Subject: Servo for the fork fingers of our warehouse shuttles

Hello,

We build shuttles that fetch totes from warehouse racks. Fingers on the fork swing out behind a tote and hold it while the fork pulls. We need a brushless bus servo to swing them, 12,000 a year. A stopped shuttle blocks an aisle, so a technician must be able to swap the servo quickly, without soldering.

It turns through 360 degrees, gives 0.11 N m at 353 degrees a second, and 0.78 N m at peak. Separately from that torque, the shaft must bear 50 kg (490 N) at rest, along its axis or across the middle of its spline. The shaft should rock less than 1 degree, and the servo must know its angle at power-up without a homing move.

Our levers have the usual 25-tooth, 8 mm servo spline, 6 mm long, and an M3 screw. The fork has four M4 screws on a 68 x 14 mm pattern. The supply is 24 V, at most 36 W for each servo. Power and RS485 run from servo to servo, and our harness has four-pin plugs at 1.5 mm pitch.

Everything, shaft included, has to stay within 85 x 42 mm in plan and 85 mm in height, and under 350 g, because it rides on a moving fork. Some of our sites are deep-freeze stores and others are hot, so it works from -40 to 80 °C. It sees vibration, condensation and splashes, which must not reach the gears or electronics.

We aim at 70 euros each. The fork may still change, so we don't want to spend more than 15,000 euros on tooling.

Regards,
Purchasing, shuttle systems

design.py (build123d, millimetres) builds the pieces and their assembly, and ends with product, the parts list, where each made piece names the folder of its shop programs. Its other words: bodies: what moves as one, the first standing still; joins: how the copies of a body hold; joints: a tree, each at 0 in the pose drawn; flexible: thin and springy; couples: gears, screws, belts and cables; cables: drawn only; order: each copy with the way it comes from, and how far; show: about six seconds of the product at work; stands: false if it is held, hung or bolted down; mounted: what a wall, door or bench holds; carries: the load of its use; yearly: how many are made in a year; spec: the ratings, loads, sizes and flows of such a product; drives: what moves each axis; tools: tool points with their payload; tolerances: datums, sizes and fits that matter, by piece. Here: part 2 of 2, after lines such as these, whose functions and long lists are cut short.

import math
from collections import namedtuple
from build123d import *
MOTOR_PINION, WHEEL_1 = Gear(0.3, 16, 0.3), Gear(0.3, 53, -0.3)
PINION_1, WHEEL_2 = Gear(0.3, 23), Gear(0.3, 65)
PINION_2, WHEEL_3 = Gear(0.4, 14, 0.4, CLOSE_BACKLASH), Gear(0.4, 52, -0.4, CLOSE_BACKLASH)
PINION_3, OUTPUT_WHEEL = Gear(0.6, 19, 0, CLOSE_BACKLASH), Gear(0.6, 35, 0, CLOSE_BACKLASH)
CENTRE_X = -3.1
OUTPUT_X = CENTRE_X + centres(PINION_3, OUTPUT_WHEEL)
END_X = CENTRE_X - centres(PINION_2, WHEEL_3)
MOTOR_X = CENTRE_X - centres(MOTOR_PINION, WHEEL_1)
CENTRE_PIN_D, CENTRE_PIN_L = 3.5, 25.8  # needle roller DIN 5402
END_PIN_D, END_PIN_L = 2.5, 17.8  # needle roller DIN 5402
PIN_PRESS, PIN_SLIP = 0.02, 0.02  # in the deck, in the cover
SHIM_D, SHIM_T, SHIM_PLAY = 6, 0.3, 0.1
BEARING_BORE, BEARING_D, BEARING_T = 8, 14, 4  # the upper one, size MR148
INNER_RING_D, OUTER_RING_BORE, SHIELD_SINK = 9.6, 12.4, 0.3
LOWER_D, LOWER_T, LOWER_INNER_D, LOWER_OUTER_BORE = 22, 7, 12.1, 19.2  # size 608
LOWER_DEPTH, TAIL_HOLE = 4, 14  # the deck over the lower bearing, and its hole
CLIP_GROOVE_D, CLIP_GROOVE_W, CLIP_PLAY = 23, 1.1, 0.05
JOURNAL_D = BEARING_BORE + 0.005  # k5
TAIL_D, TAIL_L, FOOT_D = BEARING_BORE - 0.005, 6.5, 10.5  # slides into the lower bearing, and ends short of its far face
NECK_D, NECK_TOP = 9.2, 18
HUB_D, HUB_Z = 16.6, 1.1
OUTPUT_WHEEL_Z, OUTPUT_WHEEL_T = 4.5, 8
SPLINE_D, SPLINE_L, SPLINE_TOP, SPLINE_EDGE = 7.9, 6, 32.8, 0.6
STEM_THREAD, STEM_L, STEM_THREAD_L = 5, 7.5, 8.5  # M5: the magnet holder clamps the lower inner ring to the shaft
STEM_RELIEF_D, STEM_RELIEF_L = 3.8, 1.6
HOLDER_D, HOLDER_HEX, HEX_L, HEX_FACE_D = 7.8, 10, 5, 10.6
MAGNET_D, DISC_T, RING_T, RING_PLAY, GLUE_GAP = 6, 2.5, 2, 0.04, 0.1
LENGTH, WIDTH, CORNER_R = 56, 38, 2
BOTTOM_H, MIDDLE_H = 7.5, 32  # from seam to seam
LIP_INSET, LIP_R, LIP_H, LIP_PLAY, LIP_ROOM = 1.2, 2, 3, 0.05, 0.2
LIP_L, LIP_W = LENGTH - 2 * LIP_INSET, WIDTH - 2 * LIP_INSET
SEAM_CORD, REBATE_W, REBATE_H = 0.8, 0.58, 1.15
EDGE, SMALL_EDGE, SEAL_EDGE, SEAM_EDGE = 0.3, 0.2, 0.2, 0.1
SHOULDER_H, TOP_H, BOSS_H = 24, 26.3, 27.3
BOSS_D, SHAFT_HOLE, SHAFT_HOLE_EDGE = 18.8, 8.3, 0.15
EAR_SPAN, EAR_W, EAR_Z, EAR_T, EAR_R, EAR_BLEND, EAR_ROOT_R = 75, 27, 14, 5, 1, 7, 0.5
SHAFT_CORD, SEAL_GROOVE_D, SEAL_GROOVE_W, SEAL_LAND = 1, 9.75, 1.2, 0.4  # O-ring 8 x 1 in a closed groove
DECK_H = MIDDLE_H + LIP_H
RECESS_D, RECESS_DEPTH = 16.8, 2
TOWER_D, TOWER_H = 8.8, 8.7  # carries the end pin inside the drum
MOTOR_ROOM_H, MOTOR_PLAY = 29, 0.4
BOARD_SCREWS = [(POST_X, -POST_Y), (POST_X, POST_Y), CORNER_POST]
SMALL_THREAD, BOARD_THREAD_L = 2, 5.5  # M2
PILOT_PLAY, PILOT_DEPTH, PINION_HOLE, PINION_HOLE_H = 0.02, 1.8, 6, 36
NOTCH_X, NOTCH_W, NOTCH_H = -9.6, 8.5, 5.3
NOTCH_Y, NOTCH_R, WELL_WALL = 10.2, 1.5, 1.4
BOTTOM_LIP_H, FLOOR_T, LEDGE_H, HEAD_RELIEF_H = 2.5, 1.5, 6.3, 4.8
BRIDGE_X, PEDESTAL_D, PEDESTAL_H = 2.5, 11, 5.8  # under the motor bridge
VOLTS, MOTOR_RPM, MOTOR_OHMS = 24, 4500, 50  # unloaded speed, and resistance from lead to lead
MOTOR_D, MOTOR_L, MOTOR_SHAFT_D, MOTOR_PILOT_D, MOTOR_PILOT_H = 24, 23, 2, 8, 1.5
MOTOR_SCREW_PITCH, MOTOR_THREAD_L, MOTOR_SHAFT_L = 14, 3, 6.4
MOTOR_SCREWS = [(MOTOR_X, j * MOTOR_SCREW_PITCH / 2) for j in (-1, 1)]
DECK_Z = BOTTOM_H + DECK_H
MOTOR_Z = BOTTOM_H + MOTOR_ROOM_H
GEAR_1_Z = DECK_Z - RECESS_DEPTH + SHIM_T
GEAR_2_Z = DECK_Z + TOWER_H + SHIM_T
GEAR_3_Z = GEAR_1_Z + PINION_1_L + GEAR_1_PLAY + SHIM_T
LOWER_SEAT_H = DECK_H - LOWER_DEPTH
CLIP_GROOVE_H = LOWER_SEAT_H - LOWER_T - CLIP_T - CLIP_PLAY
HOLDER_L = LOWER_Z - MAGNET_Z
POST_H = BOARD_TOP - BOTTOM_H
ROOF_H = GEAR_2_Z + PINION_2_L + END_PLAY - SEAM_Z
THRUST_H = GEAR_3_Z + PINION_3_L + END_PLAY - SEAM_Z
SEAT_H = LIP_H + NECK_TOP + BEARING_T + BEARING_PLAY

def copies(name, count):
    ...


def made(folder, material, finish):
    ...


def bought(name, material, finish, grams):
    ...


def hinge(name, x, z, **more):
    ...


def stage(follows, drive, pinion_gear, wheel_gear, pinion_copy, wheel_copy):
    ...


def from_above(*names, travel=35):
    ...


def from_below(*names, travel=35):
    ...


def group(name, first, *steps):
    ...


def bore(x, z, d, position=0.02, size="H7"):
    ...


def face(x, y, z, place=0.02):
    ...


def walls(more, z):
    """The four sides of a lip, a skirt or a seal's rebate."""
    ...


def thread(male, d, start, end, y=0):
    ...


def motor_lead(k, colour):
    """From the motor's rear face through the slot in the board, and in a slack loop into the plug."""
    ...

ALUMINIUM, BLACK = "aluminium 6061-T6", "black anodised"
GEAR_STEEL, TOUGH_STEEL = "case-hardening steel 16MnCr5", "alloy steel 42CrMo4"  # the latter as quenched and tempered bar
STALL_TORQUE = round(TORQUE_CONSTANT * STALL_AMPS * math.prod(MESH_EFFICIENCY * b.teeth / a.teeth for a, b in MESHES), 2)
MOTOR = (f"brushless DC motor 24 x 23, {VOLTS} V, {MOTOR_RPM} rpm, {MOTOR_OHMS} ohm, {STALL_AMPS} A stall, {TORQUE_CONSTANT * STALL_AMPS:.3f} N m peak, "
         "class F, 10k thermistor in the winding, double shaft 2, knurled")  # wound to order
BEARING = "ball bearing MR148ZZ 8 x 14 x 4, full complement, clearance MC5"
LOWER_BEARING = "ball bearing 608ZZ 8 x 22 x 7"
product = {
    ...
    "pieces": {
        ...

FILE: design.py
        "Third gear": made("third_gear", TOUGH_STEEL, "steel"),
        "Third pinion": made("third_pinion", GEAR_STEEL, "steel"),
        "Motor pinion": made("motor_pinion", GEAR_STEEL, "steel"),
        "Magnet holder": {**made("magnet_holder", ALUMINIUM, "aluminium"), "threads": [thread(True, STEM_THREAD, HOLDER_L + STEM_L, HOLDER_L + STEM_RELIEF_L)]},
        "Control board": made("control_board", "FR4", "green"),
        "Thermal pad": made("thermal_pad", "silicone", "light blue rubber"),
        "Socket gasket": made("socket_gasket", "foam", "black rubber"),
        "Motor stator": {**bought(MOTOR, "steel", "zinc steel", 40), "threads": [thread(False, SMALL_THREAD, 0, -MOTOR_THREAD_L, y) for x, y in MOTOR_SCREWS]},
        "Motor rotor": bought(MOTOR, "steel", "steel", 10),
        "Bearing inner ring": bought(BEARING, "bearing steel 100Cr6", "chrome", 0.7),
        "Bearing outer ring": bought(BEARING, "bearing steel 100Cr6", "chrome", 1.5),
        "Lower bearing inner ring": bought(LOWER_BEARING, "bearing steel 100Cr6", "chrome", 3.2),
        "Lower bearing outer ring": bought(LOWER_BEARING, "bearing steel 100Cr6", "chrome", 8.8),
        "Bearing circlip": {**bought("bore circlip DIN 472 22 x 1, groove 23 x 1.1", "spring steel", "blackened spring steel", 1), "flexible": True},
        "Centre pin": bought("hardened needle roller 3.5 x 25.8, DIN 5402", "bearing steel 100Cr6", "steel", 1.9),
        "End pin": bought("hardened needle roller 2.5 x 17.8, DIN 5402", "bearing steel 100Cr6", "steel", 0.7),
        "Centre shim": bought("shim washer 3.6 x 6 x 0.3", "phosphor bronze", "bronze", 0.05),
        "End shim": bought("shim washer 2.6 x 6 x 0.3", "phosphor bronze", "bronze", 0.06),
        "Output encoder magnet": bought("disc magnet 6 x 2.5, magnetised across, neodymium N35SH", "neodymium magnet", "nickel", 0.53),
        "Motor encoder magnet": bought("ring magnet 6 x 2 x 2, magnetised across, neodymium N35SH", "neodymium magnet", "nickel", 0.38),
        "Bus socket": bought("board socket, 4 pins, 1.5 mm pitch, upright, 3 A", "PA6", "white plastic", 0.25),
        "Motor socket": bought("board socket Molex Pico-EZmate 78171-0005, 5 pins, 2 A", "PA6", "black plastic", 0.05),
        "Motor plug": bought("cable plug Molex Pico-EZmate 78172-0005, 5 pins, 2 A", "PA6", "black plastic", 0.06),
        "Shaft seal": bought("O-ring 8 x 1, low-temperature NBR", "rubber NBR", "black rubber", 0.03),
        "Seam seal": bought("O-ring 54 x 0.8", "silicone", "black rubber", 0.1),
        "Screw seal": bought("O-ring 2.5 x 0.5", "silicone", "black rubber", 0.01),
        "Case screw, thread lock": {"bought": "ISO4762 M2.5x45", "finish": "zinc steel"},
        "Motor screw, thread lock": {"bought": "ISO4762 M2x6", "finish": "zinc steel"},
        "Board screw, thread lock": {"bought": "ISO4762 M2x6", "finish": "zinc steel"},
    },
    "bodies": {
        "case": ["Middle case-1"],
        "output": ["Output gear-1", "Bearing inner ring-1", "Lower bearing inner ring-1", "Magnet holder-1", "Output encoder magnet-1"],
        "gear 3": ["Third pinion-1", "Third gear-1"],
        "gear 2": ["Second pinion-1", "Second gear-1"],
        "gear 1": ["First pinion-1", "First gear-1"],
        "rotor": ["Motor rotor-1", "Motor pinion-1", "Motor encoder magnet-1"],
    },
    "joins": [
        ["Centre pin-1", "Middle case-1", "press"], ["End pin-1", "Middle case-1", "press"],
        *[[f"{n} gear-1", f"{n} pinion-1", "press"] for n in ("First", "Second", "Third")],
        ["Bearing inner ring-1", "Output gear-1", "press"], ["Output encoder magnet-1", "Magnet holder-1", "glue"],
        ["Motor pinion-1", "Motor rotor-1", "press"], ["Motor encoder magnet-1", "Motor rotor-1", "glue"],
        *[[name, "Control board-1", "solder"] for name in (*copies("Bus socket", 2), "Motor socket-1")],
        ["Motor plug-1", "Motor socket-1", "press"],  # a plug with a friction lock
        ["Label-1", "Gear cover-1", "glue"], *[[name, "Bottom cover-1", "glue"] for name in ("Thermal pad-1", *copies("Socket gasket", 2))],  # all are self-adhesive on one side
    ],
    "joints": [
        hinge("output", OUTPUT_X, DECK_Z, range=[-180, 180]),  # the ends are the controller's; there is no stop
        hinge("gear 3", CENTRE_X, GEAR_3_Z),
        hinge("gear 2", END_X, GEAR_2_Z),
        hinge("gear 1", CENTRE_X, GEAR_1_Z),
        hinge("rotor", MOTOR_X, MOTOR_Z),
    ],
    "couples": [
        stage("gear 3", "output", PINION_3, OUTPUT_WHEEL, "Third pinion-1", "Output gear-1"),
        stage("gear 2", "gear 3", PINION_2, WHEEL_3, "Second pinion-1", "Third gear-1"),
        stage("gear 1", "gear 2", PINION_1, WHEEL_2, "First pinion-1", "Second gear-1"),
        stage("rotor", "gear 1", MOTOR_PINION, WHEEL_1, "Motor pinion-1", "First gear-1"),
    ],
    "drives": [{"joint": "output", "by": ["Motor stator-1", "Motor rotor-1"], "rated": 0.11, "peak": 0.78, "speed": 353, "brake": False}],
    # The 50 kg is a pull that shaft and case bear; the drive lifts only 8 kg on a lever of 10
    "tools": [{"on": "Output gear-1", "at": [OUTPUT_X, 0, DECK_Z + SPLINE_TOP], "payload_kg": 50}],
    "carries": [{"on": ["Output gear-1"], "newtons": 490}],
    "stands": False, "mounted": ["Gear cover-1"],  # bolted to a warehouse shuttle's fork by four M4 screws through its ears
    # Rails: VIN, 24 V (5 to 29), 1.5 A at most, from the host through either bus socket, and on to the other (3 A in all, fused by the host);
    #   VM behind the 2 A fuse F1 and the reverse diode, clamped under the bridge's 40 V by U7; 3.3 V, 0.1 A, from the step-down converter U2.
    # Motor: bridge U3, through the motor socket and the three phase leads below, 0.48 A at stall. It brakes by shorting the winding.
    # The winding's thermistor reaches the controller U1 by the two white leads; U1 shuts the bridge at 130 C, or after 2 s of stall.
    # Output encoder U4 and motor encoder U5 lie on the board under their magnets; U1 reads the absolute angle of each, serially.
    # The board's thermistor, the supply divider and the bridge's current outputs go to U1; the RS485 pair of both sockets goes to U6.
    # The bus shares the supply's ground, with no galvanic isolation
    # There is no brake, fan or stop button: the host stops the servo by command or by cutting VIN.
    "cables": [motor_lead(k - 2, colour) for k, colour in enumerate(("white", "white", "red", "yellow", "blue"))],
    "tolerances": {
        "Middle case": {"general": "ISO 2768-mK", "datums": [[0, WIDTH / 4, DECK_H], [OUTPUT_X, 0, LOWER_SEAT_H - 1], [END_X, 0, DECK_H + TOWER_H - 1]],
                        "features": [bore(OUTPUT_X, LOWER_SEAT_H - 1, LOWER_D), bore(CENTRE_X, DECK_H - RECESS_DEPTH - 1, CENTRE_PIN_D - PIN_PRESS, size="H6"),
                                     bore(END_X, DECK_H + TOWER_H - 1, END_PIN_D - PIN_PRESS, size="H6"), bore(MOTOR_X, MOTOR_ROOM_H + 1, MOTOR_PILOT_D + PILOT_PLAY, 0.04),
                                     face(0, LIP_W / 2 + LIP_INSET / 2, MIDDLE_H), face(OUTPUT_X, LOWER_OUTER_BORE / 2, LOWER_SEAT_H, 0.04),
                                     face(OUTPUT_X, (LOWER_D + CLIP_GROOVE_D) / 4, CLIP_GROOVE_H, 0.04), face(CENTRE_X, SHIM_D / 2, DECK_H - RECESS_DEPTH, 0.04),
                                     face(0, WIDTH / 2 - SMALL_EDGE, 0, 0.05), *[face(x + SMALL_THREAD, y, POST_H, 0.05) for x, y in BOARD_SCREWS],
                                     *walls(0, MIDDLE_H + 1), *walls(LIP_PLAY, REBATE_H + 0.5), *walls(REBATE_W, REBATE_H / 2)]},
        "Gear cover": {"general": "ISO 2768-mK", "datums": [[0, WIDTH / 2 - SMALL_EDGE, 0], [OUTPUT_X, 0, SEAT_H - 1], [END_X, 0, ROOF_H + 1]],
                       "features": [bore(OUTPUT_X, SEAT_H - 1, BEARING_D), bore(CENTRE_X, ROOF_H + 1, CENTRE_PIN_D + PIN_SLIP), bore(END_X, ROOF_H + 1, END_PIN_D + PIN_SLIP),
                                    bore(OUTPUT_X, SEAT_H + SEAL_LAND + SEAL_GROOVE_W / 2, SEAL_GROOVE_D, 0.04, "H9"), face(OUTPUT_X, OUTER_RING_BORE / 2, SEAT_H, 0.04),
                                    face(OUTPUT_X, BOSS_D / 3, BOSS_H, 0.05), face(CENTRE_X, SHIM_D / 2, THRUST_H, 0.04),
                                    *walls(LIP_PLAY, REBATE_H + 0.5), *walls(REBATE_W, REBATE_H / 2)]},
        "Bottom cover": {"general": "ISO 2768-mK", "datums": [[0, LIP_W / 2 + LIP_INSET / 2, BOTTOM_H], [0, LIP_W / 2, BOTTOM_H + 1], [LIP_L / 2, 0, BOTTOM_H + 1]],
                         "features": [*walls(0, BOTTOM_H + 1), face(NOTCH_X, NOTCH_Y, LEDGE_H, 0.05), face(BRIDGE_X, 0, PEDESTAL_H, 0.05)]},
        "Output gear": {"general": "ISO 2768-fH", "datums": [[(TAIL_D + FOOT_D) / 4, 0, -LOWER_DEPTH], [TAIL_D / 2, 0, -LOWER_DEPTH - 1]],
                        "features": [{"at": [TAIL_D / 2, 0, -LOWER_DEPTH - 1], "size": "js5", "ra": 0.4},
                                     {"at": [JOURNAL_D / 2, 0, NECK_TOP + 1], "size": "js5", "position": 0.01, "ra": 0.4},
                                     face((JOURNAL_D + NECK_D) / 4, 0, NECK_TOP, 0.04), face(HUB_D / 2, 0, OUTPUT_WHEEL_Z + OUTPUT_WHEEL_T, 0.05)]},
        "Magnet holder": {"general": "ISO 2768-fH", "datums": [[BEARING_BORE / 2, 0, HOLDER_L]], "features": [face((MAGNET_D + HOLDER_D) / 4, 0, 0, 0.05)]},
    },
    "order": [
        {"put": ["Middle case-1"]},
        from_above("Centre pin-1", "End pin-1"),
        from_below("Lower bearing inner ring-1", "Lower bearing outer ring-1"),
        from_below("Bearing circlip-1"),
        group("motor", ["Motor stator-1", "Motor rotor-1"], from_above("Motor pinion-1", travel=10), from_below("Motor encoder magnet-1", travel=10)),
        from_below("@motor", travel=45),
        from_above(*copies("Motor screw, thread lock", 2)),
        from_above("Centre shim-1", "End shim-1"),
        group("gear 1", ["First pinion-1"], from_below("First gear-1", travel=10)),
        from_above("@gear 1"),
        group("gear 2", ["Second gear-1"], from_above("Second pinion-1", travel=10)),
        from_above("@gear 2"),
        from_above("Output gear-1", travel=45),
        from_above("Centre shim-2"),
        group("gear 3", ["Third pinion-1"], from_above("Third gear-1", travel=10)),
        from_above("@gear 3"),
        # The upper ring is pressed on while the shaft's bare tail stands on an anvil, inside the lower bearing, so no force passes through the balls.
        from_above("Bearing inner ring-1", "Bearing outer ring-1"),
        group("holder", ["Magnet holder-1"], from_below("Output encoder magnet-1", travel=10)),
        from_below("@holder", travel=40),  # with thread lock; the spline is held meanwhile
        from_above("Seam seal-2", travel=40),  # teeth, pins and seals get grease for -40 C, which isn't drawn
        group("cover", ["Gear cover-1"], from_below("Shaft seal-1")),
        from_above("@cover", travel=40),
        group("board", ["Control board-1"], from_below(*copies("Bus socket", 2), "Motor socket-1", travel=10)),
        from_below("@board"),  # the motor's plug hangs straight down, and passes the slot
        from_below(*copies("Board screw, thread lock", 3)),
        from_below("Motor plug-1", travel=10),
        group("bottom", ["Bottom cover-1"], from_above("Seam seal-1", "Thermal pad-1", *copies("Socket gasket", 2), travel=10)),
        from_below("@bottom"),
        from_below(*copies("Screw seal", 4), travel=10),  # greased, with the servo bottom up
        from_below(*copies("Case screw, thread lock", 4), travel=55),  # crosswise, to 0.3 N m
        from_above("Label-1"),
    ],
    "show": [{"move": {"output": 90}, "seconds": 1}, {"move": {"output": 0}, "seconds": 1}, {"move": {"output": -180}, "seconds": 1.2},
             {"move": {"output": 180}, "seconds": 2}, {"move": {"output": 0}, "seconds": 1.2}],
    "spec": {"grams": 310, "size": [EAR_SPAN, WIDTH, DECK_Z + SPLINE_TOP], "volts": VOLTS, "watts": 36, "celsius": [-40, 80], "ambient": 80,
             "use": "vehicle", "mates": [["Output gear-1", "M3"]],
             "loads": [{"joint": "output", "newton_metres": STALL_TORQUE},
                       *[{"on": "Output gear-1", "newtons": 490, "way": way, "at": [OUTPUT_X, 0, DECK_Z + SPLINE_TOP - SPLINE_L / 2]} for way in ([0, 0, 1], [0, 1, 0])]]},
}
